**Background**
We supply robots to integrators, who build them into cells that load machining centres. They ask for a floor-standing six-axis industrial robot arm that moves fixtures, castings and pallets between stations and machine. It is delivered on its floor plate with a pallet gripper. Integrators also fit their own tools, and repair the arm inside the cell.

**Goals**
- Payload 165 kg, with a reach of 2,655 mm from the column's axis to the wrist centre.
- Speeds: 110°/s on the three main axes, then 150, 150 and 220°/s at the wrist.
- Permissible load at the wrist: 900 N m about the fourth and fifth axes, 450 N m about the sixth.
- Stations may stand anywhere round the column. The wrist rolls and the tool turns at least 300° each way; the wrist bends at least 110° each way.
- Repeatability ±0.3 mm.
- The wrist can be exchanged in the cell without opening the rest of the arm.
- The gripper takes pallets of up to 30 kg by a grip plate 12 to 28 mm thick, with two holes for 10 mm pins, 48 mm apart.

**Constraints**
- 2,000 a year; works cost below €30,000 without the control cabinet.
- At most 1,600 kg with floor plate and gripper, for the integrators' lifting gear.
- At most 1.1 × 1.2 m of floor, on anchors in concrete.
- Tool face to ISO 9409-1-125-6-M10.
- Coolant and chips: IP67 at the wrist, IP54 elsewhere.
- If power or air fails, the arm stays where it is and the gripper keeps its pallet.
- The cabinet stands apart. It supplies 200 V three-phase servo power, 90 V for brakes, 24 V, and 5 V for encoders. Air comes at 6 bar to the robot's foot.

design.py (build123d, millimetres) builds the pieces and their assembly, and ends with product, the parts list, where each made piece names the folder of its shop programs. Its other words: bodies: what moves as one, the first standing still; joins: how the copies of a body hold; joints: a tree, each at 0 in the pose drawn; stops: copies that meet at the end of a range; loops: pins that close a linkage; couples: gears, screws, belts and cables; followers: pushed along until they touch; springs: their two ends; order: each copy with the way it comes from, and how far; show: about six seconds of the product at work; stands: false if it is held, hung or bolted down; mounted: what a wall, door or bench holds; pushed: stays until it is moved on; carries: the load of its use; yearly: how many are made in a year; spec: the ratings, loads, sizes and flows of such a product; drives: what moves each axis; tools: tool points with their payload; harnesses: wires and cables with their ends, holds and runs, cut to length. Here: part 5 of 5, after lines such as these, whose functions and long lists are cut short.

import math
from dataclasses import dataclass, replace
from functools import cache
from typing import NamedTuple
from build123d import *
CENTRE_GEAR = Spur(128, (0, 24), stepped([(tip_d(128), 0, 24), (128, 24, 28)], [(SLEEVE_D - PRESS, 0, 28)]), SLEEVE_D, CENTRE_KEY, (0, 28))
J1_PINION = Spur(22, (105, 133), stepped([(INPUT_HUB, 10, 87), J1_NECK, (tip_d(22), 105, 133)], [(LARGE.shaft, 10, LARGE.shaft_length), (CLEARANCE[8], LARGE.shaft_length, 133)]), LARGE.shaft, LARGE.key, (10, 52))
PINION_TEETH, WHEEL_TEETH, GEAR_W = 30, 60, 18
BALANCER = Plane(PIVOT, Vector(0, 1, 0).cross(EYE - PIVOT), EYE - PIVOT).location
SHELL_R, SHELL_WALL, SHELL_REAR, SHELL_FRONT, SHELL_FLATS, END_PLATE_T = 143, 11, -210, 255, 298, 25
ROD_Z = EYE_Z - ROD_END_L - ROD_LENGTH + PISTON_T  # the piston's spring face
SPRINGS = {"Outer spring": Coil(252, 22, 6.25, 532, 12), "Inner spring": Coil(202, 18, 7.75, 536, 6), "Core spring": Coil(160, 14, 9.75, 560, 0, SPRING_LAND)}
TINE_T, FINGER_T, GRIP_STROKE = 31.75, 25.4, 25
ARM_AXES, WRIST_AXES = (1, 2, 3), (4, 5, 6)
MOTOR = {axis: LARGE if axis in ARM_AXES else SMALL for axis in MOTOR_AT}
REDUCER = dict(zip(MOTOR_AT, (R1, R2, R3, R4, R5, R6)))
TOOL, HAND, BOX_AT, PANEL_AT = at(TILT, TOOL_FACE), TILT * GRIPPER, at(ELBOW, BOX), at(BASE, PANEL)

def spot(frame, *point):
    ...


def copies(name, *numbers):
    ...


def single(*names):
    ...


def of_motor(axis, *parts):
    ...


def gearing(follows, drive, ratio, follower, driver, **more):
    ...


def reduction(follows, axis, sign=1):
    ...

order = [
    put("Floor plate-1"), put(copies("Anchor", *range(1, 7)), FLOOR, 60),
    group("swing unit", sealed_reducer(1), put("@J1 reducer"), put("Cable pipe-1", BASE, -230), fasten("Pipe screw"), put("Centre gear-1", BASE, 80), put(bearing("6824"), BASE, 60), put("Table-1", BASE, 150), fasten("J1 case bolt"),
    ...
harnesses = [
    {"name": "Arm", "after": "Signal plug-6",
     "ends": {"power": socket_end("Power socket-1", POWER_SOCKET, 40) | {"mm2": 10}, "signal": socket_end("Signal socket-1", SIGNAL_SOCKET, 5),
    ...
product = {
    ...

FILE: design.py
    # The J5 train also turns with J4, and the J6 train with J4 and J5, turn for turn; here each follows its own axis alone
    "couples": [
        *(gearing(f"J{axis} crank {k}", f"J{axis}", r.pins, f"J{axis} crankshaft-{k}", f"J{axis} reducer case-1", unit=True) for axis, r in REDUCER.items() for k in (1, 2, 3)),
        reduction("J1 centre gear", 1, -1),
        gearing("J1 rotor", "J1 centre gear", -CENTRE_GEAR.teeth / J1_PINION.teeth, "J1 pinion-1", "Centre gear-1"),
        reduction("J2 rotor", 2), reduction("J3 rotor", 3), reduction("J4 shaft", 4), reduction("J5 input", 5), reduction("J6 input", 6),
        gearing("J5 shaft", "J5 input", 1, "J5 mitre pinion-1", "J5 mitre-1"),
        gearing("J6 second upright", "J6 input", -1, "J6 mitre-2", "J6 end mitre-1"),
        gearing("J6 first upright", "J6 second upright", -1, "J6 spur gear-1", "J6 spur gear-2"),
        gearing("J6 shaft", "J6 first upright", 1, "J6 mitre pinion-1", "J6 mitre-1"),
        *(gearing(f"J{axis} rotor", f"J{axis} shaft", -WHEEL_TEETH / PINION_TEETH, f"J{axis} pinion-1", f"J{axis} wheel-1") for axis in WRIST_AXES),
    ],
    "springs": [{"copy": f"{name}-1", "from": ["balancer rod", spot(BALANCER, 0, 0, ROD_Z - coil.seat)], "to": ["balancer", spot(BALANCER, 0, 0, SHELL_FRONT - coil.land)]}
                for name, coil in SPRINGS.items()],
    # Rated: stall torque x ratio x 0.8, or 0.7 through the wrist's bevel gears; peak: what the reducer bears in a start or a stop
    # The J6 motor turns with J4 as well as with J5
    "drives": [*({"joint": f"J{axis}", "by": of_motor(axis, "motor", "rotor"), "rated": rated, "peak": peak, "speed": speed, "brake": True, **({"with": f"J{axis - 1}"} if axis > 4 else {})}
                 for axis, rated, peak, speed in ((1, 4880, 9800, 110), (2, 5040, 12000, 110), (3, 4820, 7840, 110), (4, 1440, 2000, 150), (5, 1260, 2000, 150), (6, 850, 1200, 220))),
               {"joint": "grip", "by": single("Gripper body", "Gripper jaw"), "rated": 900, "peak": 1100, "speed": 100}],
    "tools": [{"on": "Tool flange-1", "at": spot(TOOL), "payload_kg": 165}],
    "carries": [{"on": ["Tool flange-1"], "newtons": 1620}],
    "harnesses": harnesses,
    "order": order,
    "show": [
        {"move": {"J1": -35, "J2": 50, "J3": 10, "J4": 78, "J5": 65, "J6": -90}, "seconds": 1.6},
        {"move": {"grip": GRIP_STROKE}, "seconds": 0.4},
        {"move": {"J1": 20, "J2": 5, "J3": 5, "J5": 25}, "seconds": 1.1},
        {"move": {"J1": 85, "J2": 62, "J3": 48, "J5": 39}, "seconds": 1.3},
        {"move": {"grip": 0}, "seconds": 0.4},
        {"move": {f"J{axis}": 0 for axis in MOTOR}, "seconds": 1.6},
    ],
    "stands": False,
    "mounted": ["Floor plate-1", *copies("Anchor", *range(1, 7))],
    "spec": {"grams": 1170000 + 230000 + 10000, "mates": [["Tool flange-1", "PCD 125"]]},  # robot, floor plate, gripper with its box
}
